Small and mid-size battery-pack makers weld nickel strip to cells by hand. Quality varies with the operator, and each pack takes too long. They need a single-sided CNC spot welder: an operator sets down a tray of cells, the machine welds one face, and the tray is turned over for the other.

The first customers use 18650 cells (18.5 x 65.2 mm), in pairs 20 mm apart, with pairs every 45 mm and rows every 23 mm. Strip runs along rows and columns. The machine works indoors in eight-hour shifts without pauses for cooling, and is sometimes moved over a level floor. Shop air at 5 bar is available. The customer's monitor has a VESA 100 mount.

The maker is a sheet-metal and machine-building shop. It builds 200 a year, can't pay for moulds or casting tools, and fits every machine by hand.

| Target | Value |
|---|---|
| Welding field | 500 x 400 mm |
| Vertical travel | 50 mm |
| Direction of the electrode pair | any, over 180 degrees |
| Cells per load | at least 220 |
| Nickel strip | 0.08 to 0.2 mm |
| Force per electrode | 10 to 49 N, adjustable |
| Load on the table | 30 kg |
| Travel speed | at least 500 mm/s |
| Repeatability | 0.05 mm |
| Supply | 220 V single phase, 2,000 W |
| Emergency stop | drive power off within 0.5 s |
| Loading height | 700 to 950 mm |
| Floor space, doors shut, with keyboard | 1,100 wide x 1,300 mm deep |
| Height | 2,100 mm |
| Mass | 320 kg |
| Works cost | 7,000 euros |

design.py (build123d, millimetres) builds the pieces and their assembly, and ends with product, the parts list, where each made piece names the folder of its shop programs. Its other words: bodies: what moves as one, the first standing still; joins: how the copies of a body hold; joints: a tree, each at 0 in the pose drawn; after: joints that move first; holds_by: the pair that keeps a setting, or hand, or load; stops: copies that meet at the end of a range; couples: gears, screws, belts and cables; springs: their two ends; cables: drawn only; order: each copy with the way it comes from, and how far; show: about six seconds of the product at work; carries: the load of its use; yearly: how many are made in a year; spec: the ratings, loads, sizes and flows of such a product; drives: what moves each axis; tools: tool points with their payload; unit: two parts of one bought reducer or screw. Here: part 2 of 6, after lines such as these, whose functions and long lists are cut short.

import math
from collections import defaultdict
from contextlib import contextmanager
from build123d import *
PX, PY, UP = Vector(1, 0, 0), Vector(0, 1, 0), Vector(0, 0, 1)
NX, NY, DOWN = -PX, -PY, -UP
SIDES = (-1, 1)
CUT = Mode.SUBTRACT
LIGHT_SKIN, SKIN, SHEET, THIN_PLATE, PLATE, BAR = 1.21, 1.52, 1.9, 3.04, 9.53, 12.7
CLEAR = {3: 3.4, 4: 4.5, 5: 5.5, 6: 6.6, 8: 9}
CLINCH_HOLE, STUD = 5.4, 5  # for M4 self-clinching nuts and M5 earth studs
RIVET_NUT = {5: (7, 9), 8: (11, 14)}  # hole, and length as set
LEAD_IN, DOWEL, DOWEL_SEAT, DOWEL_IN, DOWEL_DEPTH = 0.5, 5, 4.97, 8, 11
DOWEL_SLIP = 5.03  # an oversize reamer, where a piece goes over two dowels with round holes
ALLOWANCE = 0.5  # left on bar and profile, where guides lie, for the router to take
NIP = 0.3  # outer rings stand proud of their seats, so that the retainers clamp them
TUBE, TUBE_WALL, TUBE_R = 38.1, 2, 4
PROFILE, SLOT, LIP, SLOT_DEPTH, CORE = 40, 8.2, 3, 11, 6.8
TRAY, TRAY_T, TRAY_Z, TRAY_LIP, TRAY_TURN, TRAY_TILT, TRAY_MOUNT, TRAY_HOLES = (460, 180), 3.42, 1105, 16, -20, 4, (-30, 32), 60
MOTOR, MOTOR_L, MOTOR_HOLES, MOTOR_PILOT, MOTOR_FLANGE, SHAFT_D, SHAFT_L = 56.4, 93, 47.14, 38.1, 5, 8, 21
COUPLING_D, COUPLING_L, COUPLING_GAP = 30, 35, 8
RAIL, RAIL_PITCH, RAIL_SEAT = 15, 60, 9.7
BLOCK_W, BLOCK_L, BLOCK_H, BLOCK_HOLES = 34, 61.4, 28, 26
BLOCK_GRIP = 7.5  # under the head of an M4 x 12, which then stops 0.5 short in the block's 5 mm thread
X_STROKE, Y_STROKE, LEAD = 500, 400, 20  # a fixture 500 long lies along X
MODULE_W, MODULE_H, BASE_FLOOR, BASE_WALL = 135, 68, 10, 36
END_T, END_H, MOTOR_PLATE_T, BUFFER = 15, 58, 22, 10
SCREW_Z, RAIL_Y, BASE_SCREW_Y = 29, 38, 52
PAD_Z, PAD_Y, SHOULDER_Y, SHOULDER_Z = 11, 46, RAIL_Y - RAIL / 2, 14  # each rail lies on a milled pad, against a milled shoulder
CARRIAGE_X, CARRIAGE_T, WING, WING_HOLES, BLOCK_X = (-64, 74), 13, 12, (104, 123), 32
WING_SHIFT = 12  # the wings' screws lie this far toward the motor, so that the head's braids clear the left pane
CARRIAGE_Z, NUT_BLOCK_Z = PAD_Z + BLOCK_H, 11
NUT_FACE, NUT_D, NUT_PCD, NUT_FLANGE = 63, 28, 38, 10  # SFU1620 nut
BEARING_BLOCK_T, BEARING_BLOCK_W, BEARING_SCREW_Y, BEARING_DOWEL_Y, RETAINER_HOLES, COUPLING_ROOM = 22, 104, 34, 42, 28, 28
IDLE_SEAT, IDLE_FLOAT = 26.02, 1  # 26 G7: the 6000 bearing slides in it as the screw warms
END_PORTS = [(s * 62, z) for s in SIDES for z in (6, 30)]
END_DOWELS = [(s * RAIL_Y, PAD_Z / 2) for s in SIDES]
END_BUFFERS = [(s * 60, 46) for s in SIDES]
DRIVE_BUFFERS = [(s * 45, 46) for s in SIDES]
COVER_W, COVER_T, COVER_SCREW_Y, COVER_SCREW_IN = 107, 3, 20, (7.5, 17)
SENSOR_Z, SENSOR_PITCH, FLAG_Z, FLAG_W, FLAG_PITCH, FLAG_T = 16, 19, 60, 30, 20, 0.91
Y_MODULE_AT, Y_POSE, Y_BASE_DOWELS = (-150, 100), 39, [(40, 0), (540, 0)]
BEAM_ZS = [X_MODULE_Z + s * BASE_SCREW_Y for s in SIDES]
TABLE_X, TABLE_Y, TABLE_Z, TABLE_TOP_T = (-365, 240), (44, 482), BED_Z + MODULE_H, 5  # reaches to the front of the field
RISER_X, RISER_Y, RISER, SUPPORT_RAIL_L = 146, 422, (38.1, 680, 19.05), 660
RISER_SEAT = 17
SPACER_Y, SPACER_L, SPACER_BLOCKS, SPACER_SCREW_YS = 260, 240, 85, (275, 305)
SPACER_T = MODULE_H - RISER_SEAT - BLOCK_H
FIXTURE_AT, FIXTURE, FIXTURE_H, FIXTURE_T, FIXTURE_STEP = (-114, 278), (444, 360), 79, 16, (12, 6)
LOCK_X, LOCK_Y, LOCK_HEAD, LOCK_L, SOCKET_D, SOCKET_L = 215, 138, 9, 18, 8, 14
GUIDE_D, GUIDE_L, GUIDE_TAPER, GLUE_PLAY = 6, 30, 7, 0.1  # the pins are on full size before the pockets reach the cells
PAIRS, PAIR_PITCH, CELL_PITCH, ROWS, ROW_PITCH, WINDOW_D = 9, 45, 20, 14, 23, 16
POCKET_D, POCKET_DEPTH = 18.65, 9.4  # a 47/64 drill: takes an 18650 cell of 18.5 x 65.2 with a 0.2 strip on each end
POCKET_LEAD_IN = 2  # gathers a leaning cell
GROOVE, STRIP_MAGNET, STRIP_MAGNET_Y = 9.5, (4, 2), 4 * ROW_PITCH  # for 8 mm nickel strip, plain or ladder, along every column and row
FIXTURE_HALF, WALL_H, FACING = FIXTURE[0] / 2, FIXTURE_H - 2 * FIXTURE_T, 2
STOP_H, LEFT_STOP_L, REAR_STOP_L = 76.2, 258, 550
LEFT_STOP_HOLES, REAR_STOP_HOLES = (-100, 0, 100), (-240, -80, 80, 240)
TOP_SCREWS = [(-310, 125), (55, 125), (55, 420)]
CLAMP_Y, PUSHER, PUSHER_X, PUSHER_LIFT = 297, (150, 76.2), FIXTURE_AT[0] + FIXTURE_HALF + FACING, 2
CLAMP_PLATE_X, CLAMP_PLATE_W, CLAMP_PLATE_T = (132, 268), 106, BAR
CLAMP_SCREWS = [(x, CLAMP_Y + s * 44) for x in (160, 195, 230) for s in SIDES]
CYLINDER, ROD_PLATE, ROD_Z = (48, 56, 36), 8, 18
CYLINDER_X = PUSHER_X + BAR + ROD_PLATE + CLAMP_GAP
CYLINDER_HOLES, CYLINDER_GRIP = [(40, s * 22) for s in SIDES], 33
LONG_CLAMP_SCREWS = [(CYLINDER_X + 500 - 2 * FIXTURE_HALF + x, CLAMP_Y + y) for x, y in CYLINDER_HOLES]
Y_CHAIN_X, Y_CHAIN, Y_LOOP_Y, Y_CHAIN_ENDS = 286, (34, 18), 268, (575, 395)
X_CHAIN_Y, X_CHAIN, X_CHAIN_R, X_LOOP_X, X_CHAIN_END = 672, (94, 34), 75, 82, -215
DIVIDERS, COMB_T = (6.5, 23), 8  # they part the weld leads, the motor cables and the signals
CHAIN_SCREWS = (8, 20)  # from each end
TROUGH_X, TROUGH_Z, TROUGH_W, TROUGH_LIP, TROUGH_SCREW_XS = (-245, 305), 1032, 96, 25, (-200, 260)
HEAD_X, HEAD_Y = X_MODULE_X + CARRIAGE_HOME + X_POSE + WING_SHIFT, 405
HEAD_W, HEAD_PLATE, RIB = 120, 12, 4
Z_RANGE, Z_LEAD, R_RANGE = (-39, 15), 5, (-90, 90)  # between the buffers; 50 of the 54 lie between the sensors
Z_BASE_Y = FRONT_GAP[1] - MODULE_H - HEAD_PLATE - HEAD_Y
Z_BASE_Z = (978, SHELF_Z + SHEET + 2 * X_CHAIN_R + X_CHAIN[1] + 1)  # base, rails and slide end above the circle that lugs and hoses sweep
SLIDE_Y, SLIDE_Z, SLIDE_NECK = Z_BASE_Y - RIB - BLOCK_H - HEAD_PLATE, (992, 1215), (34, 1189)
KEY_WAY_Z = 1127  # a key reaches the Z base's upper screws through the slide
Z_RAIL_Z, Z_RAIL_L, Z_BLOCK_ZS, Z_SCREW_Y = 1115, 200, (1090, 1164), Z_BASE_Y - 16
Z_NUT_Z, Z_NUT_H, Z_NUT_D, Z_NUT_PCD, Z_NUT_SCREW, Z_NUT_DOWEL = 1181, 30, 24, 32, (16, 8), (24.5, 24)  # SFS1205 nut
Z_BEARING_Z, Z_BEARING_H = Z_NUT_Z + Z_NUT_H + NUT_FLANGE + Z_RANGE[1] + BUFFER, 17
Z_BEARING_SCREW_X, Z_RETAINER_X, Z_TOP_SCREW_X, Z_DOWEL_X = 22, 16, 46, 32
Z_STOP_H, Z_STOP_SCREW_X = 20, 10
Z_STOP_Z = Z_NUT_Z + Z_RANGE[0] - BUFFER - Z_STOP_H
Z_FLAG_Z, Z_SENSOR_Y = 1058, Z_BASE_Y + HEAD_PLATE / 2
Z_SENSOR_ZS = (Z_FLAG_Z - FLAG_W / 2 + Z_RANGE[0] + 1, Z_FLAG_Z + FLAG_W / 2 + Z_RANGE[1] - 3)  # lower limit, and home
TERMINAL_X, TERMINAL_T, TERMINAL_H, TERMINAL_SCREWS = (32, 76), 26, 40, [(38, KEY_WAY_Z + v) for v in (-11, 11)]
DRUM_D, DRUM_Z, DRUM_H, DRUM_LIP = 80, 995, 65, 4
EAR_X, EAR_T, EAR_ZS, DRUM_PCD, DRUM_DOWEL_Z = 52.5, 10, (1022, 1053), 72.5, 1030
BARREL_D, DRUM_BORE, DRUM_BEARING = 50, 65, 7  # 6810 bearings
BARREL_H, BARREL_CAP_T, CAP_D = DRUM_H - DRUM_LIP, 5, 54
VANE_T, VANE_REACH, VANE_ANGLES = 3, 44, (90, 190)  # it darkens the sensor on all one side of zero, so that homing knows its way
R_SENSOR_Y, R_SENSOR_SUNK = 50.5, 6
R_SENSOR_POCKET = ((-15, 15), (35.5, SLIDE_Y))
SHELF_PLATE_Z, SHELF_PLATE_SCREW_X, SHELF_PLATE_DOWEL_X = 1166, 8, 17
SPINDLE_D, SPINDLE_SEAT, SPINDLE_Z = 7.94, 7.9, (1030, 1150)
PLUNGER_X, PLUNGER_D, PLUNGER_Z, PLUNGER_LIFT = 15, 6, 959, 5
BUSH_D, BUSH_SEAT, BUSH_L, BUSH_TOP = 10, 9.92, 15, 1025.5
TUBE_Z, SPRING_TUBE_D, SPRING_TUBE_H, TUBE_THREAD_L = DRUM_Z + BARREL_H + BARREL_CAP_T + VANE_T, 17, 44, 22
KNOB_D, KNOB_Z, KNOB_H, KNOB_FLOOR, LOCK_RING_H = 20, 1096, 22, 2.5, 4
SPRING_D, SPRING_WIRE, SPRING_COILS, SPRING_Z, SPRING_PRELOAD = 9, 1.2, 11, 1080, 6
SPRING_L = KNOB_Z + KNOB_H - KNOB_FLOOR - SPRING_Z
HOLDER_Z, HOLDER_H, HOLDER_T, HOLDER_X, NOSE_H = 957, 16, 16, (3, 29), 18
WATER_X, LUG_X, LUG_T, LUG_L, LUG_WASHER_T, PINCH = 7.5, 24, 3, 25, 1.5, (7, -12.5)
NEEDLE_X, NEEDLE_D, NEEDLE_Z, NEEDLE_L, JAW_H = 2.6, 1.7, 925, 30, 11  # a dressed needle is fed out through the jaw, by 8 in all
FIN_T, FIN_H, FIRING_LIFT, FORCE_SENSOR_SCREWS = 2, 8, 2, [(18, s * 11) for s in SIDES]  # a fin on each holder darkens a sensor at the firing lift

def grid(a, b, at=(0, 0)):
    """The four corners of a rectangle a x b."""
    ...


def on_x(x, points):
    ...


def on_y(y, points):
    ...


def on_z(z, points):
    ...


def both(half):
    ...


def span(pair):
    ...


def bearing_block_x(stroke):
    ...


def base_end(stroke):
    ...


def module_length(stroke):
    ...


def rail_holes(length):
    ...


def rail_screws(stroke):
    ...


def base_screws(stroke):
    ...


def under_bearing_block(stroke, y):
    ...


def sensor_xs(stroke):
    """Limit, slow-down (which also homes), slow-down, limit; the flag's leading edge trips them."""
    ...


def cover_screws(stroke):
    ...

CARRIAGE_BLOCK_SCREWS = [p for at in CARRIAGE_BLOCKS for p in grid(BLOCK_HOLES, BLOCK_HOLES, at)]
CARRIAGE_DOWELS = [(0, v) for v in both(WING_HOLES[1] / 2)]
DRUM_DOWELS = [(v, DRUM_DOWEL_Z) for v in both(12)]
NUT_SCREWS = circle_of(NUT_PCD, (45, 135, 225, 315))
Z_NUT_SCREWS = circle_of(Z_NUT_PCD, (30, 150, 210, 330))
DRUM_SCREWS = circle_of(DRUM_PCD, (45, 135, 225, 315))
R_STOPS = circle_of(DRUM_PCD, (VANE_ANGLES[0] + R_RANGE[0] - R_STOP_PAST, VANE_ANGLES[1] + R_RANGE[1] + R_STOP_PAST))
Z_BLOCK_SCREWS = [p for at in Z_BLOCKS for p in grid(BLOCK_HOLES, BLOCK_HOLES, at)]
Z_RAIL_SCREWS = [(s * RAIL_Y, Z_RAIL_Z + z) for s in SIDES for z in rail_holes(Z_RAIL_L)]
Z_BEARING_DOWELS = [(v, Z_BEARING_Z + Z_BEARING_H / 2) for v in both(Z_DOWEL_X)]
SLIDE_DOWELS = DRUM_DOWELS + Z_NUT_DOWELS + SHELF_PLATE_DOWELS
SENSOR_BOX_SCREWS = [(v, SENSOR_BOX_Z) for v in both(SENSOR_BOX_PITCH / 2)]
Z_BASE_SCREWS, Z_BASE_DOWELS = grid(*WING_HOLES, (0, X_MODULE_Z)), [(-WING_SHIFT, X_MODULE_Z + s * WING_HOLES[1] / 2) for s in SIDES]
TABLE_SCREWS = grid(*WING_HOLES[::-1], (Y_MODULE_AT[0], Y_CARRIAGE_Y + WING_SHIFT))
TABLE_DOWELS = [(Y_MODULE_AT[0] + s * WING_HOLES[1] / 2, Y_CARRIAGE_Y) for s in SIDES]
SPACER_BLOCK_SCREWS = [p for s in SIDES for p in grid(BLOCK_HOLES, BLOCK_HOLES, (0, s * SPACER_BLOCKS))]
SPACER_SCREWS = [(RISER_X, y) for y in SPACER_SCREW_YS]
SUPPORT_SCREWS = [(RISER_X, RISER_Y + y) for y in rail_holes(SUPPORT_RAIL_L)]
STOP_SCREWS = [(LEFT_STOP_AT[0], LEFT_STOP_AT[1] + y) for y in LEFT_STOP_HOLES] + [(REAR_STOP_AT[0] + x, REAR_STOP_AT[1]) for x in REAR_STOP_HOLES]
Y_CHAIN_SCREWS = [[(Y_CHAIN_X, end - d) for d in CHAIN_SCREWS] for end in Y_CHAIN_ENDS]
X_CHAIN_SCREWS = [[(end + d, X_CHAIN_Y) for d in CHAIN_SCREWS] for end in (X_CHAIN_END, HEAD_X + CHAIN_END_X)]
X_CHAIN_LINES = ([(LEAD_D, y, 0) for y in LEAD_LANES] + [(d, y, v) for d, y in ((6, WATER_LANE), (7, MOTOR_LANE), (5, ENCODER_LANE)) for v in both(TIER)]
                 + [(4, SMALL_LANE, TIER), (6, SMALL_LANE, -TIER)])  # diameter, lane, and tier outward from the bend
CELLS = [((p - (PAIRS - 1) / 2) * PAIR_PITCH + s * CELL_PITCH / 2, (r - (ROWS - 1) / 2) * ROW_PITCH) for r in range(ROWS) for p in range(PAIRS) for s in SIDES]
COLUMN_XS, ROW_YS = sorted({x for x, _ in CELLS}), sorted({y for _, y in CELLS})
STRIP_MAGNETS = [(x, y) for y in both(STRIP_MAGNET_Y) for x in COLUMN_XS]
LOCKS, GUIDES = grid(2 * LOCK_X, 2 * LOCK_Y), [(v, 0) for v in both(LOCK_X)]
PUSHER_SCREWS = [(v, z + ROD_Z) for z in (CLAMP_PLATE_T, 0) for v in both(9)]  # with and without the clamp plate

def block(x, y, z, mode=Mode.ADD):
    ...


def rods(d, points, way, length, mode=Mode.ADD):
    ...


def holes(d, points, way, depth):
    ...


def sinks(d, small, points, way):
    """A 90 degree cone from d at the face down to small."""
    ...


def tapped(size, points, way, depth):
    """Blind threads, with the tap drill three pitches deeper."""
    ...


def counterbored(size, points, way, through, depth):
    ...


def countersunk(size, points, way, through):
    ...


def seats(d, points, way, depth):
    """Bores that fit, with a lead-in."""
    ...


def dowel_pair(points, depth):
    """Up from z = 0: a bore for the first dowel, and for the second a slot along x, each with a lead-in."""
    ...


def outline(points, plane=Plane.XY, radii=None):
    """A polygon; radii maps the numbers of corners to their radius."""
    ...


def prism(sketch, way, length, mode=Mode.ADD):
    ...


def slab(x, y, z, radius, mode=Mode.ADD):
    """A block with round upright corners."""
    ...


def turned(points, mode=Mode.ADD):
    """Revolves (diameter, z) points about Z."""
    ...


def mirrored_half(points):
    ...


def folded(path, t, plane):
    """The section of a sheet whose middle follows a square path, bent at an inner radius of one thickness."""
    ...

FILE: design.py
def make_cable_trough():
    """Its back lies on y = 0, against the bridge's rails."""
    t = LIGHT_SKIN
    with BuildPart() as trough:
        path = [(t / 2, BEAM_ZS[1] + 12), (t / 2, TROUGH_Z), (TROUGH_W, TROUGH_Z), (TROUGH_W, TROUGH_Z + TROUGH_LIP)]
        prism(folded(path, t, Plane.YZ.offset(TROUGH_X[0])), PX, span(TROUGH_X))
        holes(CLEAR[5], [(x, 0, BEAM_ZS[1]) for x in TROUGH_SCREW_XS], PY, t)
    return trough.part


def make_tray():
    t = TRAY_T
    with BuildPart() as tray:
        front = (t - TRAY[1]) / 2
        extrude(folded([(front, TRAY_LIP), (front, t / 2), (TRAY[1] / 2, t / 2)], t, Plane.YZ), TRAY[0] / 2, both=True)
        fillet(tray.edges().filter_by(Axis.Z).group_by(Axis.Y)[-1], 10)
        fillet(tray.edges().filter_by(Axis.Y).group_by(Axis.Z)[-1], 4)
        countersunk(3, on_z(t, grid(TRAY_HOLES, TRAY_HOLES, TRAY_MOUNT)), DOWN, t)
        holes(3, [(v, -TRAY[1] / 2, 12) for v in both(TRAY[0] / 4)], PY, t)
    return tray.part


# Linear modules


def module_base_section(stock=0):
    """stock: what the extrusion has more, under it and at the rails."""
    half, pad, shoulder = MODULE_W / 2, PAD_Z + stock, SHOULDER_Y + stock
    wall = [(half, -stock), (half, BASE_WALL), (58, BASE_WALL), (58, 26), (61.5, 22.5), (61.5, 13), (58.5, BASE_FLOOR)]
    seat = [(PAD_Y, BASE_FLOOR), (PAD_Y, pad), (shoulder, pad), (shoulder, SHOULDER_Z), (SHOULDER_Y - 3, SHOULDER_Z), (SHOULDER_Y - 3, PAD_Z), (25, 7)]
    with BuildSketch(Plane.YZ) as section:
        Polygon(*mirrored_half(wall + seat), align=None)
    return section.sketch


def shoulder_end(stroke):
    return bearing_block_x(stroke) - 2


def module_base(stroke):
    end = base_end(stroke)
    prism(module_base_section().moved(Pos(END_T, 0, 0)), PX, end - END_T)
    countersunk(5, on_z(BASE_FLOOR, base_screws(stroke)), DOWN, BASE_FLOOR)
    block((shoulder_end(stroke), end), both(PAD_Y), (PAD_Z, SHOULDER_Z), CUT)
    holes(4, on_z(PAD_Z, rail_screws(stroke)), DOWN, PAD_Z)
    holes(5, on_z(PAD_Z, under_bearing_block(stroke, BEARING_SCREW_Y)), DOWN, PAD_Z)
    seats(DOWEL_SEAT, on_z(0, under_bearing_block(stroke, BEARING_DOWEL_Y)), UP, PAD_Z)
    holes(3, [(x + v, -MODULE_W / 2, SENSOR_Z) for x in sensor_xs(stroke) for v in both(SENSOR_PITCH / 2)], PY, 6)
    for x, way in ((END_T, PX), (end, NX)):
        tapped(4, on_x(x, END_PORTS), way, 12)
        seats(DOWEL_SEAT, on_x(x, END_DOWELS), way, DOWEL_DEPTH)


def make_x_base():
    with BuildPart() as base:
        module_base(X_STROKE)
    return base.part


def make_y_base():
    with BuildPart() as base:
        module_base(Y_STROKE)
        dowel_pair(Y_BASE_DOWELS, PAD_Z)
    return base.part


def module_cover_section():
    half = COVER_W / 2
    return outline(mirrored_half([(44, 0), (half - 2.5, -4.5), (half, -4.5), (half, -2), (45, COVER_T)]), Plane.YZ)


def module_cover(stroke):
    prism(module_cover_section(), PX, module_length(stroke))
    countersunk(3, on_z(COVER_T, cover_screws(stroke)), DOWN, COVER_T)


def make_x_cover():
    with BuildPart() as cover:
        module_cover(X_STROKE)
    return cover.part


def make_y_cover():
    with BuildPart() as cover:
        module_cover(Y_STROKE)
    return cover.part


def end_outline(relief):
    half = MODULE_W / 2
    foot = [(28, 1.5), (32, 0)] if relief else []
    corners = mirrored_half([*foot, (half, 0), (half, END_H - 5), (50, END_H - 5), (43, END_H)])
    return outline(corners, Plane.YZ, {k: 6 for k, (y, _) in enumerate(corners) if abs(y) == 50})


def make_idle_plate():
    with BuildPart() as plate:
        prism(end_outline(True), PX, END_T)
        seats(IDLE_SEAT, [(END_T, 0, SCREW_Z)], NX, 8 + IDLE_FLOAT)
        holes(20, [(END_T, 0, SCREW_Z)], NX, 11)
        seats(DOWEL_SLIP, on_x(END_T, END_DOWELS), NX, DOWEL_DEPTH)
        counterbored(4, on_x(0, END_PORTS + END_BUFFERS), PX, END_T, 5)
        tapped(3, [(COVER_SCREW_IN[0], s * COVER_SCREW_Y, END_H) for s in SIDES], DOWN, 8)
    return plate.part


def make_motor_plate():
    with BuildPart() as plate:
        prism(end_outline(False), PX, MOTOR_PLATE_T)
        seats(MOTOR_PILOT, [(MOTOR_PLATE_T, 0, SCREW_Z)], NX, MOTOR_PLATE_T)  # NEMA 23 pilot
        tapped(4, on_x(MOTOR_PLATE_T, grid(MOTOR_HOLES, MOTOR_HOLES, (0, SCREW_Z))), NX, 9)
        counterbored(4, on_x(MOTOR_PLATE_T, END_PORTS), NX, MOTOR_PLATE_T, 12)
        seats(DOWEL_SLIP, on_x(0, END_DOWELS), PX, DOWEL_DEPTH)
        tapped(3, [(MOTOR_PLATE_T - COVER_SCREW_IN[1], s * COVER_SCREW_Y, END_H) for s in SIDES], DOWN, 8)
    return plate.part


def make_bearing_block():
    t, top = BEARING_BLOCK_T - NIP, END_H - 5
    with BuildPart() as housing:
        block((0, t), both(BEARING_BLOCK_W / 2), (PAD_Z, top))
        seats(28, [(t, 0, SCREW_Z)], NX, 16 - NIP)  # a pair of 7001 bearings
        holes(23, [(t, 0, SCREW_Z)], NX, t)
        tapped(4, on_x(t, grid(RETAINER_HOLES, RETAINER_HOLES, (0, SCREW_Z))), NX, 9)
        tapped(4, on_x(0, DRIVE_BUFFERS), PX, 8)
        counterbored(5, [(BEARING_BLOCK_T / 2, s * BEARING_SCREW_Y, top) for s in SIDES], DOWN, top - PAD_Z, 11)
        seats(DOWEL_SLIP, [(BEARING_BLOCK_T / 2, s * BEARING_DOWEL_Y, PAD_Z) for s in SIDES], UP, DOWEL_DEPTH)
    return housing.part


def make_retainer():
    with BuildPart() as plate:
        slab(both(20), both(20), (0, THIN_PLATE), 4)
        holes(24, [(0, 0, 0)], UP, THIN_PLATE)
        holes(CLEAR[4], on_z(0, grid(RETAINER_HOLES, RETAINER_HOLES)), UP, THIN_PLATE)
    return plate.part


def make_carriage():
    top = CARRIAGE_Z + CARRIAGE_T
    with BuildPart() as carriage:
        block(CARRIAGE_X, both(MODULE_W / 2), (CARRIAGE_Z, MODULE_H))
        block(CARRIAGE_X, both(MODULE_W / 2 - WING), (top, MODULE_H), CUT)
        block((NUT_FACE - 50, NUT_FACE), both(20), (NUT_BLOCK_Z, CARRIAGE_Z))
        slab((NUT_FACE, CARRIAGE_X[1] + 20), both(32), (CARRIAGE_Z, top), 7.5, CUT)
        seats(NUT_D, [(NUT_FACE, 0, SCREW_Z)], NX, 50)
        tapped(5, [(NUT_FACE, a, SCREW_Z + b) for a, b in NUT_SCREWS], NX, 12)
        counterbored(4, on_z(top, CARRIAGE_BLOCK_SCREWS), DOWN, CARRIAGE_T, CARRIAGE_T - BLOCK_GRIP)
        tapped(6, on_z(MODULE_H, grid(*WING_HOLES, (WING_SHIFT, 0))), DOWN, 13)
        seats(DOWEL_SEAT, on_z(MODULE_H, CARRIAGE_DOWELS), DOWN, MODULE_H - CARRIAGE_Z)
        tapped(3, [(v, -MODULE_W / 2, FLAG_Z) for v in both(FLAG_PITCH / 2)], PY, 6.5)
    return carriage.part


def make_flag(width=FLAG_W):
    """Its back lies on y = 0 with the screws at z = 0; the blade runs through the sensors' forks."""
    t = FLAG_T
    with BuildPart() as flag:
        extrude(folded([(-t / 2, 5), (-t / 2, -12), (-8.5, -12), (-8.5, SENSOR_Z + 6 - FLAG_Z)], t, Plane.YZ), width / 2, both=True)
        holes(CLEAR[3], [(v, 0, 0) for v in both(FLAG_PITCH / 2)], NY, t)
    return flag.part


# Table, clamp and fixture


def make_riser():
    top = RISER[2] - ALLOWANCE
    with BuildPart() as riser:
        block(both(RISER[0] / 2), both(RISER[1] / 2), (0, top))
        block((-RAIL / 2, RISER[0] / 2), both(RISER[1] / 2), (RISER_SEAT, top), CUT)
        holes(CLEAR[4], [(0, y - RISER_Y, 0) for _, y in SUPPORT_SCREWS], UP, top)
    return riser.part


def make_spacer_bar():
    with BuildPart() as bar:
        block(both(20), both(SPACER_L / 2), (0, SPACER_T))
        counterbored(4, on_z(SPACER_T, SPACER_BLOCK_SCREWS), DOWN, SPACER_T, SPACER_T - BLOCK_GRIP)
        tapped(6, [(0, y - SPACER_Y, SPACER_T) for y in SPACER_SCREW_YS], DOWN, 13)
    return bar.part


def make_table_plate():
    tab_x, tab_y = Y_CHAIN_X + Y_CHAIN[0] / 2, (Y_CHAIN_ENDS[1] - 30, Y_CHAIN_ENDS[1])
    corners = [(TABLE_X[0], TABLE_Y[0]), (TABLE_X[1], TABLE_Y[0]), (TABLE_X[1], tab_y[0]), (tab_x, tab_y[0]), (tab_x, tab_y[1]), (TABLE_X[1], tab_y[1]), (TABLE_X[1], TABLE_Y[1]), (TABLE_X[0], TABLE_Y[1])]
    with BuildPart() as plate:
        prism(outline(corners, radii=dict.fromkeys(range(8), 6)), UP, PLATE)
        countersunk(6, on_z(PLATE, TABLE_SCREWS), DOWN, PLATE)
        holes(CLEAR[6], on_z(PLATE, SPACER_SCREWS), DOWN, PLATE)  # the spacer bar finds its place on the support rail
        holes(5, on_z(PLATE, CLAMP_SCREWS), DOWN, PLATE)
        dowel_pair(TABLE_DOWELS, PLATE)
        holes(4, on_z(PLATE, TOP_SCREWS + Y_CHAIN_SCREWS[1] + LONG_CLAMP_SCREWS), DOWN, PLATE)
        holes(CLEAR[5], on_z(PLATE, STOP_SCREWS), DOWN, PLATE)
    return plate.part


def make_table_top():
    t = TABLE_TOP_T
    with BuildPart() as top:
        slab(TABLE_X, TABLE_Y, (0, t), 6)
        holes(15, on_z(t, TABLE_SCREWS + SPACER_SCREWS), DOWN, t)
        holes(CLEAR[5], on_z(t, STOP_SCREWS + CLAMP_SCREWS + LONG_CLAMP_SCREWS + TABLE_DOWELS), DOWN, t)
        countersunk(4, on_z(t, TOP_SCREWS), DOWN, t)
    return top.part


def stop_bar(length, screws):
    block(both(length / 2), both(BAR / 2), (0, STOP_H))
    tapped(5, [(x, 0, 0) for x in screws], UP, 13)


def make_left_stop():
    with BuildPart() as stop:
        stop_bar(LEFT_STOP_L, LEFT_STOP_HOLES)
    return stop.part


def make_rear_stop():
    with BuildPart() as stop:
        stop_bar(REAR_STOP_L, REAR_STOP_HOLES)
    return stop.part


def make_clamp_plate():
    with BuildPart() as plate:
        slab(CLAMP_PLATE_X, both(CLAMP_PLATE_W / 2), (0, CLAMP_PLATE_T), 2)
        holes(CLEAR[5], [(x, y - CLAMP_Y, 0) for x, y in CLAMP_SCREWS], UP, CLAMP_PLATE_T)
        holes(4, [(CYLINDER_X + x, y, 0) for x, y in CYLINDER_HOLES], UP, CLAMP_PLATE_T)
    return plate.part


def make_pusher():
    with BuildPart() as pusher:
        block((0, BAR), both(PUSHER[0] / 2), (PUSHER_LIFT, PUSHER_LIFT + PUSHER[1]))
        countersunk(5, on_x(0, PUSHER_SCREWS), PX, BAR)
    return pusher.part


def make_pusher_facing():
    with BuildPart() as facing:
        block(both(PUSHER[0] / 2), (PUSHER_LIFT, PUSHER_LIFT + PUSHER[1]), (0, FACING))
        slab(both(16), (ROD_Z - 7, ROD_Z + CLAMP_PLATE_T + 7), (0, FACING), 6, CUT)
    return facing.part


def make_stop_facing():
    with BuildPart() as facing:
        block(both(LEFT_STOP_L / 2), (PUSHER_LIFT, STOP_H), (0, FACING))
    return facing.part


def make_fixture_plate():
    """The outer face lies on z = 0; the cells' pockets open upward."""
    floor, step = FIXTURE_T - POCKET_DEPTH, FIXTURE_STEP[1]
    with BuildPart() as plate:
        block(both(FIXTURE_HALF), both(FIXTURE[1] / 2), (0, FIXTURE_T))
        for s in SIDES:
            block((s * (FIXTURE_HALF - FIXTURE_STEP[0]), s * FIXTURE_HALF), both(FIXTURE[1] / 2), (0, step), CUT)
        holes(CLEAR[5], on_z(step, LOCKS), UP, FIXTURE_T)
        sinks(LOCK_HEAD, CLEAR[5], on_z(step, LOCKS), UP)
        holes(GUIDE_D + GLUE_PLAY, on_z(step, GUIDES), UP, FIXTURE_T)
        with BuildSketch(Plane.XY.offset(floor)):
            with Locations(*[(x, 0) for x in COLUMN_XS]):
                Rectangle(GROOVE, 2 * ROW_YS[-1])
            with Locations(*[(0, y) for y in ROW_YS]):
                Rectangle(2 * COLUMN_XS[-1], GROOVE)
        extrude(amount=POCKET_DEPTH, mode=CUT)
        holes(STRIP_MAGNET[0] + GLUE_PLAY, on_z(floor, STRIP_MAGNETS), DOWN, STRIP_MAGNET[1])
        holes(POCKET_D, on_z(FIXTURE_T, CELLS), DOWN, POCKET_DEPTH)
        sinks(POCKET_D + 2 * POCKET_LEAD_IN, POCKET_D, on_z(FIXTURE_T, CELLS), DOWN)
        holes(WINDOW_D, on_z(0, CELLS), UP, floor)
    return plate.part


def make_fixture_wall():
    """Stands on z = 0 between the plates, with its holes on x = 0 and its outside toward +x."""
    outside = FIXTURE_HALF - LOCK_X
    with BuildPart() as wall:
        block((outside - FIXTURE_T, outside), both(FIXTURE[1] / 2), (0, WALL_H))
        for z, way in ((0, UP), (WALL_H, DOWN)):
            holes(SOCKET_D + GLUE_PLAY, [(0, y, z) for y in both(LOCK_Y)], way, SOCKET_L)
            seats(GUIDE_D + GLUE_PLAY, [(0, 0, z)], way, WALL_H / 2)
    return wall.part

# Z axis and head


def make_z_base():
    """The face toward the slide lies on y = 0."""
    top = Z_BASE_Z[1]
    with BuildPart() as base:
        block(both(HEAD_W / 2), (0, HEAD_PLATE), Z_BASE_Z)
        for s in SIDES:
            block([s * RAIL_Y + v for v in both(RAIL / 2)], (-RIB, 0), [Z_RAIL_Z + v for v in both(Z_RAIL_L / 2)])
        holes(4, on_y(-RIB, Z_RAIL_SCREWS + SENSOR_BOX_SCREWS), PY, RIB + HEAD_PLATE)
        counterbored(6, on_y(0, Z_BASE_SCREWS), PY, HEAD_PLATE, 6.5)
        seats(DOWEL_SLIP, on_y(HEAD_PLATE, Z_BASE_DOWELS), NY, HEAD_PLATE)
        holes(5, [(v, 0, Z_STOP_Z + Z_STOP_H / 2) for v in both(Z_STOP_SCREW_X)], PY, HEAD_PLATE)
        holes(CLEAR[5], [(v, 0, Z_BEARING_Z + Z_BEARING_H / 2) for v in both(Z_BEARING_SCREW_X)], PY, HEAD_PLATE)
        seats(DOWEL_SEAT, on_y(HEAD_PLATE, Z_BEARING_DOWELS), NY, HEAD_PLATE)
        tapped(5, [(v, HEAD_PLATE / 2, top) for v in both(Z_TOP_SCREW_X)], DOWN, 13)
        seats(DOWEL_SEAT, [(v, HEAD_PLATE / 2, top) for v in both(Z_DOWEL_X)], DOWN, DOWEL_DEPTH)
        tapped(3, [(HEAD_W / 2, HEAD_PLATE / 2, z + v) for z in Z_SENSOR_ZS for v in both(SENSOR_PITCH / 2)], NX, 6.5)
    return base.part


def make_z_top_plate():
    """Carries the Z motor over x = y = 0, and the end of the X chain."""
    rear = X_CHAIN_Y - HEAD_Y - Z_SCREW_Y + 20
    corners = [(32, -32), (56, 0), (56, 34), (44, 70), (44, rear), (0, rear), (0, 80), (-56, 34), (-56, 0), (-32, -32)]
    with BuildPart() as plate:
        prism(outline(corners, radii=dict.fromkeys(range(10), 6)), UP, PLATE)
        seats(DOWEL_SLIP, [(v, Z_SENSOR_Y - Z_SCREW_Y, PLATE) for v in both(Z_DOWEL_X)], DOWN, PLATE)
        seats(MOTOR_PILOT, [(0, 0, PLATE)], DOWN, PLATE)  # NEMA 23 pilot
        holes(4, on_z(0, grid(MOTOR_HOLES, MOTOR_HOLES)), UP, PLATE)
        holes(CLEAR[4], [(x - HEAD_X, y - HEAD_Y - Z_SCREW_Y, 0) for x, y in X_CHAIN_SCREWS[1]], UP, PLATE)
        holes(CLEAR[5], [(v, Z_SENSOR_Y - Z_SCREW_Y, 0) for v in both(Z_TOP_SCREW_X)], UP, PLATE)
    return plate.part


def make_z_bearing_block():
    rear, top = Z_BASE_Y - Z_SCREW_Y, Z_BEARING_H - NIP
    with BuildPart() as housing:
        block(both(Z_DOWEL_X + 6), (-15, rear), (0, top))
        seats(22, [(0, 0, top)], DOWN, 14 - NIP)  # a pair of 708 bearings
        holes(18, [(0, 0, 0)], UP, top)
        tapped(3, [(v, 0, top) for v in both(Z_RETAINER_X)], DOWN, 8)
        tapped(5, [(v, rear, Z_BEARING_H / 2) for v in both(Z_BEARING_SCREW_X)], NY, 10)
        seats(DOWEL_SLIP, [(x, rear, z - Z_BEARING_Z) for x, z in Z_BEARING_DOWELS], NY, DOWEL_DEPTH)
    return housing.part


def make_z_retainer():
    with BuildPart() as plate:
        slab(both(Z_RETAINER_X + 6), both(14), (0, THIN_PLATE), 4)
        holes(18, [(0, 0, 0)], UP, THIN_PLATE)
        holes(CLEAR[3], [(v, 0, 0) for v in both(Z_RETAINER_X)], UP, THIN_PLATE)
    return plate.part


Z_STOP_FRONT, Z_STOP_SUNK = -13, 7


def make_z_stop():
    """Carries the lower buffer, under the screw's end."""
    rear = Z_BASE_Y - Z_SCREW_Y
    with BuildPart() as stop:
        block(both(18), (Z_STOP_FRONT, rear), (0, Z_STOP_H))
        counterbored(5, [(v, Z_STOP_FRONT, Z_STOP_H / 2) for v in both(Z_STOP_SCREW_X)], PY, rear - Z_STOP_FRONT, Z_STOP_SUNK)
    return stop.part


def make_z_nut_bracket():
    front, (x, z) = SLIDE_Y + HEAD_PLATE - Z_SCREW_Y, Z_NUT_DOWEL
    with BuildPart() as bracket:
        prism(outline(mirrored_half([(21, 0), (21, z - 6), (x + 4.5, z - 6), (x + 4.5, Z_NUT_H)]), Plane.XZ.offset(-front), {1: 5, 6: 5}), PY, 15 - front)
        seats(Z_NUT_D, [(0, 0, Z_NUT_H)], DOWN, Z_NUT_H)
        tapped(4, on_z(Z_NUT_H, Z_NUT_SCREWS), DOWN, 11.5)
        tapped(5, [(v, front, Z_NUT_SCREW[1]) for v in both(Z_NUT_SCREW[0])], PY, 11)
        seats(DOWEL_SLIP, [(v, front, z) for v in both(x)], PY, DOWEL_DEPTH)
    return bracket.part


def make_slide():
    """The front face lies on y = 0."""
    t = HEAD_PLATE
    with BuildPart() as slide:
        prism(outline(mirrored_half([(HEAD_W / 2, SLIDE_Z[0]), (HEAD_W / 2, SLIDE_NECK[1]), (SLIDE_NECK[0], SLIDE_Z[1])]), Plane.XZ), PY, t)
        counterbored(4, on_y(0, Z_BLOCK_SCREWS), PY, t, t - BLOCK_GRIP)
        holes(7, [(x, 0, KEY_WAY_Z) for x in both(WING_HOLES[0] / 2)], PY, t)
        counterbored(5, [(v, 0, Z_NUT_Z + Z_NUT_SCREW[1]) for v in both(Z_NUT_SCREW[0])], PY, t, 5.5)
        counterbored(5, [(v, t, SHELF_PLATE_Z + t / 2) for v in both(SHELF_PLATE_SCREW_X)], NY, t, 5.5)
        holes(5, [(x, 0, z) for x in both(EAR_X) for z in EAR_ZS], PY, t)
        seats(DOWEL_SEAT, on_y(0, SLIDE_DOWELS), PY, t)
        tapped(3, [(HEAD_W / 2, t / 2, Z_FLAG_Z + v) for v in both(FLAG_PITCH / 2)], NX, 6)
        holes(4, [(s * x, 0, z) for s in SIDES for x, z in TERMINAL_SCREWS], PY, t)
    return slide.part


def make_motor_shelf():
    t = HEAD_PLATE
    with BuildPart() as shelf:
        prism(outline(mirrored_half([(32, -32), (32, SLIDE_Y)]), radii={0: 5, 3: 5}), UP, t)
        seats(MOTOR_PILOT, [(0, 0, t)], DOWN, t)  # NEMA 23 pilot
        holes(4, on_z(0, grid(MOTOR_HOLES, MOTOR_HOLES)), UP, t)
        tapped(5, [(v, SLIDE_Y, t / 2) for v in both(SHELF_PLATE_SCREW_X)], NY, 11)
        seats(DOWEL_SLIP, [(v, SLIDE_Y, t / 2) for v in both(SHELF_PLATE_DOWEL_X)], NY, DOWEL_DEPTH)
    return shelf.part


def make_drum():
    r, ear = DRUM_D / 2, SLIDE_Y - EAR_T
    with BuildPart() as drum:
        prism(outline(mirrored_half([(r, 0), (r, ear), (HEAD_W / 2 - 1, ear), (HEAD_W / 2 - 1, SLIDE_Y)]), Plane.XY.offset(NIP), {1: 8, 6: 8}), UP, DRUM_H - NIP)
        rods(DRUM_D, [(0, 0, NIP)], UP, DRUM_H - NIP)
        seats(DRUM_BORE, [(0, 0, NIP)], UP, BARREL_H - NIP)
        holes(DRUM_BORE - 4, [(0, 0, 0)], UP, DRUM_H)
        tapped(3, on_z(NIP, DRUM_SCREWS), UP, 8)
        tapped(3, on_z(DRUM_H, R_STOPS), DOWN, 8.5)
        slab(R_SENSOR_POCKET[0], (R_SENSOR_POCKET[1][0], SLIDE_Y + 10), (DRUM_H - R_SENSOR_SUNK, DRUM_H), 7.5, CUT)
        tapped(3, [(v, R_SENSOR_Y, DRUM_H - R_SENSOR_SUNK) for v in both(SENSOR_PITCH / 2)], DOWN, 6.5)
        holes(CLEAR[5], [(x, SLIDE_Y, z - DRUM_Z) for x in both(EAR_X) for z in EAR_ZS], NY, EAR_T)
        seats(DOWEL_SLIP, [(x, SLIDE_Y, z - DRUM_Z) for x, z in DRUM_DOWELS], NY, DOWEL_DEPTH)
    return drum.part


def make_drum_ring():
    with BuildPart() as ring:
        turned([(DRUM_BORE - 4, 0), (DRUM_D + 2, 0), (DRUM_D + 2, THIN_PLATE), (DRUM_BORE - 4, THIN_PLATE)])
        countersunk(3, on_z(0, DRUM_SCREWS), UP, THIN_PLATE)
    return ring.part


SLEEVE = (DRUM_BORE - 0.2, DRUM_BORE - 4.5, BARREL_H - 2 * DRUM_BEARING)


def make_bearing_sleeve():
    outer, inner, length = SLEEVE
    with BuildPart() as sleeve:
        turned([(inner, 0), (outer, 0), (outer, length), (inner, length)])
    return sleeve.part


JOURNAL = BARREL_D + 0.06
BARREL_OUTLINE = [(24, HOLDER_Z + 5 - DRUM_Z), (24, -3), (CAP_D, -3), (CAP_D, 0), (JOURNAL, 0), (JOURNAL, BARREL_H - 1), (BARREL_D - 2, BARREL_H)]
TONGUE = [(2 * HOLDER_X[0] - 0.2, HOLDER_Z + HOLDER_H + PLUNGER_LIFT - DRUM_Z), (18, -3)]  # width, up to z; the first step ends the holders' lift
TUBE_THREAD = 14  # M14 x 1, two diameters into the acetal
TUBE_STUB, BARREL_TAPPED = 2 * TUBE_THREAD + BARREL_CAP_T + VANE_T, 2 * TUBE_THREAD + 0.5


def make_barrel():
    bottom = BARREL_OUTLINE[0][1]
    plungers = [(v, 0) for v in both(PLUNGER_X)]
    with BuildPart() as barrel:
        turned([(0, bottom), *BARREL_OUTLINE, (0, BARREL_H)])
        for width, z in TONGUE:
            for s in SIDES:
                block((s * width / 2, s * 13), both(13), (bottom, z), CUT)
        holes(PLUNGER_D + 1, on_z(-3, plungers), UP, BARREL_H + 3)
        holes(BUSH_SEAT, on_z(-3, plungers), UP, BUSH_L)
        holes(BUSH_SEAT, on_z(BUSH_TOP - DRUM_Z, plungers), DOWN, BUSH_L)
        holes(TUBE_THREAD, on_z(BARREL_H, plungers), DOWN, BARREL_TAPPED)
        holes(TUBE_THREAD - 1, on_z(BARREL_H, plungers), DOWN, BARREL_H + DRUM_Z - BUSH_TOP)
        tapped(3, [(s * x, y, -3) for s in SIDES for x, y in FORCE_SENSOR_SCREWS], UP, 9.5)
        seats(SPINDLE_SEAT, [(0, 0, BARREL_H)], DOWN, BARREL_H + DRUM_Z - SPINDLE_Z[0])
    return barrel.part


def cap_disc(t):
    rods(CAP_D, [(0, 0, 0)], UP, t)
    holes(TUBE_THREAD + 0.3, [(v, 0, 0) for v in both(PLUNGER_X)], UP, t)
    holes(SHAFT_D + 0.5, [(0, 0, 0)], UP, t)


def make_barrel_cap():
    with BuildPart() as cap:
        cap_disc(BARREL_CAP_T)
    return cap.part


def make_home_vane():
    """Black acetal: it breaks the sensor's beam, and doesn't bridge the two live tubes."""
    with BuildPart() as vane:
        sector = outline([(0, 0), (VANE_REACH, 0), (VANE_REACH, VANE_T), (0, VANE_T)], Plane.XZ.rotated((0, 0, VANE_ANGLES[0])))
        revolve(sector, Axis.Z, span(VANE_ANGLES))
        cap_disc(VANE_T)
    return vane.part


SPINDLE_KNURL = (3, 22)


def make_spindle():
    """Knurled where it is pressed into the barrel."""
    with BuildPart() as spindle:
        rods(SPINDLE_D, [(0, 0, 0)], UP, span(SPINDLE_Z))
        chamfer(spindle.edges().filter_by(GeomType.CIRCLE), LEAD_IN)
    return spindle.part


GROUND_D, SEAT_BORE, SEAT_DEPTH = PLUNGER_D - 0.04, 5.93, 16
PLUNGER_L = BUSH_TOP + SEAT_DEPTH - PLUNGER_Z


def make_plunger():
    """Hardened and ground."""
    with BuildPart() as plunger:
        rods(GROUND_D, [(0, 0, 0)], UP, PLUNGER_L)
        chamfer(plunger.edges().filter_by(GeomType.CIRCLE), LEAD_IN)
    return plunger.part


SEAT_D, SEAT_H, SEAT_L = 9.52, SPRING_Z - BUSH_TOP, SPRING_Z - BUSH_TOP + 12
SEAT_OUTLINE = [(SEAT_D - 0.6, 0), (SEAT_D, 0.3), (SEAT_D, SEAT_H), (6, SEAT_H), (6, SEAT_L - 0.5), (5, SEAT_L)]


def make_spring_seat():
    """Pressed on the plunger; it rests on the upper bush, and its stem centres the spring."""
    with BuildPart() as seat:
        turned([(0, 0), *SEAT_OUTLINE, (0, SEAT_L)])
        holes(SEAT_BORE, [(0, 0, 0)], UP, SEAT_DEPTH + 1)
    return seat.part


TUBE_BORE, KNOB_THREAD = 10.2, 16  # M16 x 1
TUBE_OUTLINE = [(TUBE_THREAD - 1.4, -TUBE_STUB), (TUBE_THREAD, 0.7 - TUBE_STUB), (TUBE_THREAD, 0), (SPRING_TUBE_D, 0), (SPRING_TUBE_D, SPRING_TUBE_H - TUBE_THREAD_L),
                (KNOB_THREAD, SPRING_TUBE_H - TUBE_THREAD_L), (KNOB_THREAD, SPRING_TUBE_H - 0.7), (KNOB_THREAD - 1.4, SPRING_TUBE_H)]


def make_spring_tube():
    with BuildPart() as sleeve:
        turned([(TUBE_BORE, -TUBE_STUB), *TUBE_OUTLINE, (TUBE_BORE, SPRING_TUBE_H)])
    return sleeve.part


KNOB_OUTLINE, KNOB_TAPPED = [(KNOB_D - 1, 0), (KNOB_D, 0.5), (KNOB_D, KNOB_H - 0.8), (KNOB_D - 1.6, KNOB_H)], 17


def make_force_knob():
    with BuildPart() as knob:
        turned([(0, 0), *KNOB_OUTLINE, (0, KNOB_H)])
        holes(KNOB_THREAD, [(0, 0, 0)], UP, KNOB_TAPPED)
        holes(KNOB_THREAD - 1, [(0, 0, 0)], UP, KNOB_H - KNOB_FLOOR)
    return knob.part


def make_lock_ring():
    """Knurled; jammed against the knob, it keeps the setting."""
    with BuildPart() as ring:
        rods(KNOB_D, [(0, 0, 0)], UP, LOCK_RING_H)
        holes(KNOB_THREAD, [(0, 0, 0)], UP, LOCK_RING_H)
    return ring.part


def make_plunger_spring():
    with BuildPart() as spring:
        rods(SPRING_D, [(0, 0, 0)], UP, SPRING_L)
        holes(SPRING_D - 2 * SPRING_WIRE, [(0, 0, 0)], UP, SPRING_L)
    return spring.part


SLIT, SLIT_H = 0.5, 16


def holder():
    """The right holder: x from the axis of rotation, z from the underside of its body."""
    (inner, outer), half, mid = HOLDER_X, HOLDER_T / 2, HOLDER_H / 2
    nose = [(inner, -1), (6, -1), (6, JAW_H - NOSE_H), (0.6, JAW_H - NOSE_H), (0.6, -NOSE_H), (7, -NOSE_H), (11, 4 - NOSE_H), (11, 0)]
    left, right = [LUG_X + v for v in both(FIN_T / 2)]
    body = [(outer, 0), (outer, HOLDER_H), (right, HOLDER_H), (right, HOLDER_H + FIN_H), (left, HOLDER_H + FIN_H), (left, HOLDER_H), (inner, HOLDER_H)]
    extrude(outline(nose + body, Plane.XZ, dict.fromkeys((1, 2, 7, 10, 13), 2.5)), half, both=True)
    holes(PLUNGER_D, [(PLUNGER_X, 0, HOLDER_H)], DOWN, HOLDER_H + 2.5)
    tapped(6, [(LUG_X, 0, 0)], UP, 11)
    holes(5, [(WATER_X, -half, mid)], PY, HOLDER_T)
    holes(4, [(PLUNGER_X, half, mid)], NY, half)
    holes(NEEDLE_D, [(NEEDLE_X, 0, -NOSE_H)], UP, JAW_H)
    holes(3, [(PINCH[0], -half, PINCH[1])], PY, HOLDER_T)
    holes(CLEAR[3], [(PINCH[0], -half, PINCH[1])], PY, half)
    block((0, 12), both(SLIT / 2), (-NOSE_H, SLIT_H - NOSE_H), CUT)


def make_right_holder():
    with BuildPart() as part:
        holder()
    return part.part


def make_left_holder():
    with BuildPart() as part:
        holder()
        mirror(about=Plane.YZ, mode=Mode.REPLACE)
    return part.part


# Bought: fasteners

CAP, BUTTON, SUNK, SET, TAPPING = "Cap screw", "Button screw", "Countersunk screw", "Set screw", "Tapping screw"
STANDARD = {CAP: "ISO4762", BUTTON: "ISO7380", SUNK: "ISO10642", SET: "ISO4026"}
CAP_HEAD, BUTTON_HEAD = {3: 5.5, 4: 7, 5: 8.5, 6: 10, 8: 13}, {3: 5.7, 4: 7.6, 5: 9.5, 6: 10.5, 8: 14}
KEY = {3: 2.5, 4: 3, 5: 4, 6: 5, 8: 6}


def hexagon(flats, z, height, mode=Mode.ADD):
    with BuildSketch(Plane.XY.offset(z)) as sketch:
        RegularPolygon(flats / 2, 6, major_radius=False)
    extrude(sketch.sketch, height, mode=mode)


def make_screw(kind, d, length):
    tip = [(0, -length), (0.8 * d, -length), (d, 0.1 * d - length)]
    with BuildPart() as screw:
        if kind == CAP:
            head = CAP_HEAD[d]
            turned([*tip, (d, 0), (head, 0), (head, 0.9 * d), (head - 0.2 * d, d), (0, d)])
            hexagon(KEY[d], 0.45 * d, d, CUT)
        elif kind == BUTTON:
            head = BUTTON_HEAD[d]
            turned([*tip, (d, 0), (head, 0), (head, 0.1 * d), (0.82 * head, 0.35 * d), (0.48 * head, 0.55 * d), (0, 0.55 * d)])
            hexagon(0.62 * d, 0.15 * d, d, CUT)
        elif kind == SUNK:
            turned([*tip, (d, -0.62 * d), (2.24 * d, 0), (0, 0)])
            hexagon(0.62 * d, -0.44 * d, d, CUT)
        elif kind == SET:
            turned([*tip, (d, 0), (0, 0)])
            hexagon(0.5 * d, -0.48 * d, d, CUT)
        else:
            turned([(0, -length), (0.8, -length), (d, 3.4 - length), (d, 0), (8, 0), (8, 2), (5.2, 3.5), (0, 3.5)])
            block(both(2.2), both(0.5), (1.6, 4), CUT)
            block(both(0.5), both(2.2), (1.6, 4), CUT)
    return screw.part


def make_nut(d, flats, height):
    with BuildPart() as nut:
        hexagon(flats, 0, height)
        turned([(d, 0), (flats, 0), (1.2 * flats, height / 5), (1.2 * flats, height * 0.8), (flats, height), (d, height)], Mode.INTERSECT)
    return nut.part


def make_lock_nut(d, face, outer):
    """A slotted shaft nut with a friction ring; its face lies on z = 0."""
    with BuildPart() as nut:
        turned([(d, 0), (face, 0), (outer, 1.2), (outer, 5.4), (d, 5.4)])
        with PolarLocations(outer / 2, 4):
            Box(3, 3, 12, mode=CUT)
    return nut.part


def make_clinch_nut():
    with BuildPart() as nut:
        turned([(4, -0.9), (CLINCH_HOLE, -0.9), (CLINCH_HOLE, 0), (7.9, 0), (7.9, 2), (4, 2)])
    return nut.part


def make_rivet_nut(size):
    """As set in a tube's wall, whose face is z = 0."""
    (d, length), bulge = RIVET_NUT[size], -TUBE_WALL - 1.2
    with BuildPart() as nut:
        turned([(size, 0), (d + 2 * LEAD_IN, 0), (d, -LEAD_IN), (d, -TUBE_WALL), (d + 2, -TUBE_WALL), (d + 2, bulge), (d, bulge), (d, -length), (size, -length)])
    return nut.part


def make_fixture_screw():
    with BuildPart() as screw:
        turned([(0, -LOCK_L), (4, -LOCK_L), (5, 0.5 - LOCK_L), (5, (5 - LOCK_HEAD) / 2), (LOCK_HEAD, 0), (0, 0)])
        hexagon(3, -2.2, 3, CUT)
    return screw.part


def make_guide_pin():
    with BuildPart() as pin:
        turned([(0, 0), (GUIDE_D, 0), (GUIDE_D, GUIDE_L - GUIDE_TAPER), (2, GUIDE_L), (0, GUIDE_L)])
    return pin.part


def make_needle():
    with BuildPart() as needle:
        rods(NEEDLE_D, [(0, 0, 0)], UP, NEEDLE_L)
        chamfer(needle.edges().filter_by(GeomType.CIRCLE), 0.3)
    return needle.part


def make_slot_nut(d):
    """Its shoulders bear on z = 0; it slides along x, and the sprung ball under it keeps it where it is put."""
    with BuildPart() as nut:
        prism(outline(mirrored_half([(3.9, 2), (3.9, 0), (9, 0), (9, -3.5), (6.5, -6.5)]), Plane.YZ.offset(-8)), PX, 16)
        holes(d, [(0, 0, 2)], DOWN, 8.5)
        with Locations((5.6, 0, LIP - SLOT_DEPTH + 2)):
            Sphere(2)
    return nut.part


def make_ring(outer, inner, height):
    with BuildPart() as ring:
        turned([(inner, 0), (outer, 0), (outer, height), (inner, height)])
    return ring.part


def make_stud(d, length):
    with BuildPart() as stud:
        rods(d, [(0, 0, 0)], UP, length)
    return stud.part


def make_earth_lug():
    with BuildPart() as lug:
        rods(10, [(0, 0, 0)], UP, 1)
        block((0, 12), both(2.5), (0, 1))
        rods(5, [(8, 0, 2.5)], PX, 10)
        holes(5.3, [(0, 0, 0)], UP, 1)
    return lug.part


def make_dowel(d, length):
    with BuildPart() as pin:
        rods(d, [(0, 0, 0)], UP, length)
        chamfer(pin.edges().filter_by(GeomType.CIRCLE), d / 10)
    return pin.part


BEARINGS = {"6000": (10, 15.1, 15.2, 26, 8), "7001": (12, 17.1, 17.2, 28, 8), "708": (8, 12.5, 12.6, 22, 7), "6810": (BARREL_D, 55, 55.1, DRUM_BORE, DRUM_BEARING)}


def make_inner_ring(size):
    bore, shoulder, _, _, width = BEARINGS[size]
    return make_ring(shoulder, bore, width)


def make_outer_ring(size):
    """With the balls and both seals, which stand back from the faces."""
    _, _, inner, outer, width = BEARINGS[size]
    land = (inner + outer) / 2 + 0.5
    with BuildPart() as ring:
        turned([(inner, 0.3), (land, 0.3), (land, 0), (outer, 0), (outer, width), (land, width), (land, width - 0.3), (inner, width - 0.3)])
    return ring.part


# Bought: drives and guides

BRAKE_L = 30


def make_motor_case(length):
    """The flange lies on z = 0, the body below; the lead leaves toward +y."""
    half = MOTOR / 2
    with BuildPart() as case:
        slab(both(half), both(half), (-length, 0), 4)
        for x, y in grid(MOTOR + 1, MOTOR + 1):
            slab([x + v for v in both(10)], [y + v for v in both(10)], (-length, -MOTOR_FLANGE), 4, CUT)
        for z in (-14, -60, 17 - length):  # seams of the end bells and the encoder cap
            block((-half, 0.4 - half), both(half), (z, z + 0.8), CUT)
            block((half - 0.4, half), both(half), (z, z + 0.8), CUT)
            block(both(half), (-half, 0.4 - half), (z, z + 0.8), CUT)
        rods(MOTOR_PILOT - 0.04, [(0, 0, 0)], UP, 1.6)
        block(both(9), (half, half + 7), (3 - length, 15 - length))
        holes(5, on_z(0, grid(MOTOR_HOLES, MOTOR_HOLES)), DOWN, MOTOR_FLANGE)
        holes(SHAFT_D + 0.1, [(0, 0, 1.6)], DOWN, 76)
        holes(30.6, [(0, 0, -13.9)], DOWN, 46.2)
    return case.part


def make_motor_rotor():
    with BuildPart() as rotor:
        turned([(0, -74), (SHAFT_D, -74), (SHAFT_D, -60), (30, -60), (30, -14), (SHAFT_D, -14), (SHAFT_D, SHAFT_L - 0.5), (SHAFT_D - 1, SHAFT_L), (0, SHAFT_L)])
        block((SHAFT_D / 2 - 0.5, SHAFT_D), both(SHAFT_D), (6, SHAFT_L), CUT)
    return rotor.part


def make_coupling(bore):
    """Takes the motor's shaft at z = 0."""
    with BuildPart() as coupling:
        rods(COUPLING_D, [(0, 0, 0)], UP, COUPLING_L)
        chamfer(coupling.edges().filter_by(GeomType.CIRCLE), 0.6)
        seats(SHAFT_D, [(0, 0, 0)], UP, COUPLING_L / 2)
        seats(bore, [(0, 0, COUPLING_L)], DOWN, COUPLING_L / 2)
        for z, s in ((13, 1), (20.5, -1)):
            block(both(COUPLING_D), (s * 2, s * COUPLING_D), (z, z + 1.5), CUT)
        holes(6, [(9.5, -COUPLING_D / 2, z) for z in (6, COUPLING_L - 6)], PY, 9)  # its own clamp screws
    return coupling.part


def make_module_screw(stroke):
    """Along z from the module's idle end, its journals machined by its maker."""
    shoulder = bearing_block_x(stroke) + BEARING_BLOCK_T - 16
    end = module_length(stroke) - COUPLING_GAP - COUPLING_L + 15
    with BuildPart() as screw:
        turned([(0, END_T - 9), (9, END_T - 9), (10.01, END_T - 8.5), (10.01, END_T), (14, END_T), (16, END_T + 1), (16, shoulder), (12, shoulder), (12, shoulder + 22), (10, shoulder + 23),
                (10, end - 0.5), (9, end), (0, end)])
    return screw.part


def make_z_screw():
    """The shoulder under its bearings lies on z = 0."""
    low = Z_NUT_Z + Z_RANGE[0] - 6 - (Z_BEARING_Z + Z_BEARING_H - 14)
    end = Z_BASE_Z[1] + PLATE - COUPLING_GAP - COUPLING_L + 15 - (Z_BEARING_Z + Z_BEARING_H - 14)
    with BuildPart() as screw:
        turned([(0, low), (10, low), (12, low + 1), (12, 0), (8, 0), (8, 22), (6.35, 23), (6.35, end - 0.5), (5.35, end), (0, end)])
    return screw.part


def make_ball_nut(screw, body, length, flange, flats, bolts, size):
    """The flange stands on z = 0, its flats toward y."""
    with BuildPart() as nut:
        rods(flange, [(0, 0, 0)], UP, NUT_FLANGE)
        block(both(flange), both(flats / 2), (0, NUT_FLANGE), Mode.INTERSECT)
        turned([(0, 0), (body - 0.03, 0), (body - 0.03, 1 - length), (body - 2, -length), (0, -length)])
        holes(screw + 0.1, [(0, 0, -length)], UP, length + NUT_FLANGE)
        holes(CLEAR[size], on_z(0, bolts), UP, NUT_FLANGE)
    return nut.part


def rail_section(play=0):
    half = RAIL / 2 + play
    return mirrored_half([(half, 0), (half, 5 + play), (half - 2, 7 + play), (half - 2, 10 - play), (half, 12 - play), (half, RAIL - 1 + play), (half - 1, RAIL + play)])


def make_guide_rail(length):
    with BuildPart() as rail:
        extrude(outline(rail_section(), Plane.YZ), length / 2, both=True)
        counterbored(4, [(x, 0, RAIL) for x in rail_holes(length)], DOWN, RAIL, RAIL - RAIL_SEAT)
    return rail.part


def make_guide_block():
    """Placed like its rail: the rail's seat is z = 0."""
    with BuildPart() as runner:
        block(both(19.7), both(BLOCK_W / 2), (4.3, BLOCK_H))
        block(both(BLOCK_L / 2), both(BLOCK_W / 2 - 0.5), (4.3, BLOCK_H - 4))
        extrude(outline(rail_section(0.03), Plane.YZ), BLOCK_L, both=True, mode=CUT)
        holes(4, on_z(BLOCK_H, grid(BLOCK_HOLES, BLOCK_HOLES)), DOWN, 7)
    return runner.part


def make_buffer(stud):
    with BuildPart() as buffer:
        turned([(0, 0), (12, 0), (12, BUFFER - 1), (10, BUFFER), (0, BUFFER)])
        if stud:
            rods(4, [(0, 0, 0)], DOWN, 6)
        else:
            holes(4, [(0, 0, 0)], UP, 5)
    return buffer.part


def make_fork_sensor():
    """Its back lies on y = 0, with the screws at z = 0."""
    with BuildPart() as sensor:
        block(both(13), (-3, 0), (-5, 5))
        block(both(4), (-15, 0), (-5, 14))
        block(both(4), (-11.5, -5.5), (3, 14), CUT)
        holes(CLEAR[3], [(v, 0, 0) for v in both(SENSOR_PITCH / 2)], NY, 3)
    return sensor.part


def make_force_sensor():
    """Hangs under z = 0, with x from the axis of rotation; its fork stands over the holder's fin."""
    beam = HOLDER_Z + HOLDER_H + FIN_H + FIRING_LIFT - (DRUM_Z - 3)
    with BuildPart() as sensor:
        block([LUG_X + v for v in both(5)], both(3), (beam - 2, 0))
        block([LUG_X + v for v in both(2)], both(3), (beam - 2, -4), CUT)
        block((LUG_X - 5, LUG_X - 2), both(FORCE_SENSOR_SCREWS[1][1]), (-2, 0))
        rods(7, on_z(0, FORCE_SENSOR_SCREWS), DOWN, 2)
        holes(CLEAR[3], on_z(0, FORCE_SENSOR_SCREWS), DOWN, 2)
    return sensor.part


def chain_run(x, width, z, link=None, bars=(), dividers=()):
    """A straight run: its side plates, and a cross bar for each link at the heights named."""
    for s in SIDES:
        block(x, (s * (width / 2 - 2), s * width / 2), z)
    for z0 in bars:
        for k in range(int((span(x) - 10) // link)):
            centre = x[1] - (k + 0.5) * link
            block((centre - link / 4, centre + link / 4), both(width / 2), (z0, z0 + 2))
            for y in dividers:
                block((centre - link / 4, centre + link / 4), (y - 0.5, y + 0.5), z)


def chain_bracket(x, width, z, d):
    block((x, x + 27), both(width / 2), z)
    holes(d, [(x + v, 0, z[0]) for v in CHAIN_SCREWS], UP, span(z))


def chain_comb(x, width, z, middle_z, outward):
    """The strain relief at a bracket of the X chain: it grips each line."""
    block((x - COMB_T, x), both(width / 2), z)
    for d, lane, tier in X_CHAIN_LINES:
        holes(d, [(x, lane, middle_z + outward * tier)], NX, COMB_T)


def chain_bend(width, height, radius, links, barred, dividers=()):
    """The links of the bend, on the side of +x; the lower run lies on z = 0."""
    centre, outer, inner = radius + height / 2, radius + height / 2, radius - height / 2
    arc = lambda r: [(r * math.sin(math.pi * k / links), centre - r * math.cos(math.pi * k / links)) for k in range(links + 1)]
    for y in (width / 2, 2 - width / 2):
        prism(outline(arc(outer) + arc(inner)[::-1], Plane.XZ.offset(-y)), NY, 2)
    for k in barred:
        with Locations(Location((0, 0, centre), (0, 90 - 180 * (k + 0.5) / links, 0))):
            with Locations(*[(r * math.cos(math.pi / 2 / links) + shift, 0, 0) for r, shift in ((outer, -1), (inner, 1))]):
                Box(2, width, radius * 1.6 / links)
            for y in dividers:
                with Locations((radius * math.cos(math.pi / 2 / links), y, 0)):
                    Box(height - 4, 1, radius * 1.6 / links)


NESTED, LINK = 5, 45


def make_x_chain_fixed():
    width, height, end = X_CHAIN[0] - NESTED, X_CHAIN[1] - 2.5, X_CHAIN_END - X_LOOP_X
    with BuildPart() as chain:
        chain_run((end, end + 236), width, (0, height))  # its side plates guide the bend to the right end of travel
        chain_run((end, end + 4 * LINK), width, (0, height), LINK, (0, height - 2), DIVIDERS)
        chain_bracket(end, width, (0, 2), CLEAR[4])
        chain_comb(end, width, (0, height), X_CHAIN[1] / 2, -1)
    return chain.part


def make_x_chain_bend():
    width, height, rise = *X_CHAIN, 2 * X_CHAIN_R
    with BuildPart() as chain:
        chain_bend(width, height, X_CHAIN_R, 5, (1, 2, 3), DIVIDERS)
        chain_run((-210, 0), width, (0, height), LINK, (height - 2,))
        chain_run((-53, 0), width, (rise, rise + height))
    return chain.part


def make_x_chain_middle():
    width, rise, top = X_CHAIN[0] - NESTED, 2 * X_CHAIN_R + 3, 2 * X_CHAIN_R + X_CHAIN[1]
    with BuildPart() as chain:
        chain_run((-129, 3), width, (rise, top))
        chain_run((-129, -74), width, (rise, top), LINK, (rise,))
    return chain.part
